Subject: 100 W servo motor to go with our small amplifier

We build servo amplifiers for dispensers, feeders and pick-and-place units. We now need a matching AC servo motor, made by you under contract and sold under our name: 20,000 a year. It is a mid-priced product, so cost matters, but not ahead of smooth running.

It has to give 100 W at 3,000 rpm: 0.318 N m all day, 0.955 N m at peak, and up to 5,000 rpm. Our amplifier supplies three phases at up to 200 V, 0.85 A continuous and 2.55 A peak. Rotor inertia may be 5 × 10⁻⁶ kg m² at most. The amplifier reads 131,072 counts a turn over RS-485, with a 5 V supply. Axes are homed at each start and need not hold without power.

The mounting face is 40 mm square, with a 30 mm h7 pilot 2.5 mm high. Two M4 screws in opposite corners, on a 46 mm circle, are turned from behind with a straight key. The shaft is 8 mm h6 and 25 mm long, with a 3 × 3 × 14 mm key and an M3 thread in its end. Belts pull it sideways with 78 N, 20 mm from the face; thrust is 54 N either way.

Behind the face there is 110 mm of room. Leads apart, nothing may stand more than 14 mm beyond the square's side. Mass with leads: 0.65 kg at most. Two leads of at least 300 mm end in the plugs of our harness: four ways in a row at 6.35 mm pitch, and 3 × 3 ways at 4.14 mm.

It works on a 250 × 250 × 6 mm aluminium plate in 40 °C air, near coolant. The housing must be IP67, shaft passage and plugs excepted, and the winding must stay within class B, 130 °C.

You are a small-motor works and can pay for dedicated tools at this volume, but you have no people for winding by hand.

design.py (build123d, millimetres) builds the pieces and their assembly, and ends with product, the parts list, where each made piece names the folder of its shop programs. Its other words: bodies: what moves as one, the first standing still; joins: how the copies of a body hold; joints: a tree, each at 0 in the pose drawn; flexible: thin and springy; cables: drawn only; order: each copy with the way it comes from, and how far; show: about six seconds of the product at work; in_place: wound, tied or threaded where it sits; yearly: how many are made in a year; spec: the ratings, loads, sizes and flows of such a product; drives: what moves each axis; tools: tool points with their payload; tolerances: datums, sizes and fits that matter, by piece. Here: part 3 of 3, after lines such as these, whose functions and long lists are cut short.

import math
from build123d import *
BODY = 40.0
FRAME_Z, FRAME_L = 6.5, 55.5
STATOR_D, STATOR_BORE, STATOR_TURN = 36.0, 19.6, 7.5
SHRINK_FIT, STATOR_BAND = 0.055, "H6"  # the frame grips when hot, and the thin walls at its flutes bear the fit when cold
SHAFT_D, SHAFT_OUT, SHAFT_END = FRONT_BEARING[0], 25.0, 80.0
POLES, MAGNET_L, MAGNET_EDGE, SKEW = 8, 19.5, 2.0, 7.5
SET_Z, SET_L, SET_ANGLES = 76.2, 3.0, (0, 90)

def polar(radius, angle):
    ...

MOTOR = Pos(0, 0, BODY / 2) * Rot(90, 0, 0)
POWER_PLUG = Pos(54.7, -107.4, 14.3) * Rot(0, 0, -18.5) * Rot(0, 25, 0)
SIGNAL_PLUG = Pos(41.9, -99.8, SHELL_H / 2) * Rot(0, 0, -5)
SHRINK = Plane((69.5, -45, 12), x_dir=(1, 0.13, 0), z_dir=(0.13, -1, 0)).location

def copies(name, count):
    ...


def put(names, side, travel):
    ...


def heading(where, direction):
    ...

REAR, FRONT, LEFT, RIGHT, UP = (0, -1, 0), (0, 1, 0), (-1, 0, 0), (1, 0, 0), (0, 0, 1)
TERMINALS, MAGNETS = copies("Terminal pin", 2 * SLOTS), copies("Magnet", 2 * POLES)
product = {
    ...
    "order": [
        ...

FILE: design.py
        {"group": "rotor", "steps": [
            {"put": ["Shaft-1"]},
            # A jig that the keyway clocks holds both rows at their pitch and skew while the glue cures
            *[put(name, heading(MOTOR, (*polar(1, k % POLES * 360 / POLES + k // POLES * SKEW), 0)), 8) for k, name in enumerate(MAGNETS)],
            put("Magnet sleeve-1", REAR, 70),  # the rotor is then balanced to G2.5 with putty on the collar and on the core's rear face, and magnetised
            put(["Front bearing inner-1", "Front bearing outer-1"], FRONT, 40)]},
        {"group": "bracket", "steps": [
            {"put": ["Rear bracket-1"]}, put("Dowel-3", REAR, 10), put(["Rear bearing inner-1", "Rear bearing outer-1"], FRONT, 15), put("Bearing retainer-1", FRONT, 10),
            put(copies("Retainer screw", 2), FRONT, 12), put("Earth lug-1", FRONT, 10), put("Earth washer-1", FRONT, 10), put("Earth screw-1", FRONT, 12),
            put("Rear O-ring-1", FRONT, 6), put(copies("Bolt O-ring", 2), FRONT, 6)]},
        {"group": "carrier", "steps": [{"put": ["Sensor carrier-1"]}, put("Encoder lamp-1", REAR, 12)]},
        {"group": "board", "steps": [{"put": ["Encoder board-1"]}, put("Light sensor-1", FRONT, 5), put(["Processor-1", "Line driver-1", "Regulator-1"], REAR, 5), put("Header-1", REAR, 5)]},
        {"group": "cap", "steps": [{"put": ["Encoder cap-1"]}, put(copies("Outlet nut", 2), REAR, 12)]},
        {"group": "power plug", "steps": [{"put": ["Power plug-1"]}, put(copies("Power pin", 4), heading(POWER_PLUG, (0, 1, 0)), 22)]},
        {"group": "encoder plug", "steps": [
            {"put": ["Encoder plug-1"]}, put(copies("Encoder contact", 5), heading(SIGNAL_PLUG, (0, 1, 0)), 18),
            put("Lower back shell-1", (0, 0, -1), 10), put("Upper back shell-1", UP, 12), put(copies("Shell screw", 2), UP, 10)]},
        {"put": ["Front flange-1"]},
        put("Front O-ring-1", REAR, 6), put("Shim-1", REAR, 12), put("Wave washer-1", REAR, 12),
        put("@rotor", REAR, 40), put("@wound frame", REAR, 80),
        put("@bracket", REAR, 25),  # pressed on by its bearing's inner ring, while the four cores are drawn out through its slot
        put(copies("Tie bolt", 2), REAR, 70), put("Circlip-1", REAR, 15),
        put("Power seal-1", LEFT, 10), put("Power crimp ring-1", LEFT, 12),  # seal, sleeve and ring are threaded over the cores; the crimp closes the sleeve on them
        put("Power outlet-1", LEFT, 15), put(copies("Power outlet screw", 2), LEFT, 18),
        put("@carrier", REAR, 15), put("Disc hub-1", REAR, 15),  # a gauge on the carrier's posts sets the hub's height
        *[put(f"Set screw-{k + 1}", heading(MOTOR, (*polar(1, a), 0)), 20) for k, a in enumerate(SET_ANGLES)],
        put("Code disc-1", REAR, 10),  # nudged under a camera, with the shaft turning, until its tracks run true within 0.003 (1.2 arcmin); then its glue is cured by UV
        put("@board", REAR, 10), put(copies("Board screw", 2), REAR, 20),  # shifted for the best signals, within 0.03, and tightened; zero angle and error table are then stored
        put("Cap gasket-1", REAR, 25),
        put("Harness plug-1", REAR, 8),  # its cores already run through ring, seal and the cap's window, and the cap lies beside the motor; their steps follow
        put("@cap", REAR, 30), put(copies("Cap screw", 2), REAR, 35),
        put("Encoder seal-1", LEFT, 10), put("Encoder crimp ring-1", LEFT, 10), put("Encoder outlet-1", LEFT, 15), put(copies("Encoder outlet screw", 2), LEFT, 15),
        put("Warning label-1", REAR, 5), put("Rating label-1", RIGHT, 5), put("Hot-surface sign-1", UP, 5), put("Key-1", UP, 8),
        put("Shrink sleeve-1", heading(SHRINK, (0, 0, 1)), 20), put("@encoder plug", UP, 25), put("@power plug", UP, 25),
    ],
    "show": [
        {"move": {"shaft": 90}, "seconds": 0.7}, {"move": {"shaft": 180}, "seconds": 0.7}, {"move": {"shaft": -180}, "seconds": 1.3},
        {"move": {"shaft": 1080}, "seconds": 2.3, "steady": True}, {"move": {"shaft": 0}, "seconds": 1.5},
    ],
    "tolerances": {"Frame": {"features": [{"at": [STATOR_D / 2, 0, FRAME_L / 2], "size": STATOR_BAND}]}},
    "spec": {
        "grams": 550,
        "volts": 200, "watts": 100,
        "mates": [["Front flange-1", "PCD 46"], ["Shaft-1", "M3"]],
        "loads": [{"on": "Shaft-1", "newtons": 78, "way": [0, 0, -1], "at": [0, SHAFT_OUT - 5, BODY / 2]}, {"on": "Shaft-1", "newtons": 54, "way": list(REAR), "at": [0, SHAFT_OUT, BODY / 2]},
                  {"joint": "shaft", "newton_metres": 0.955}],
    },
}
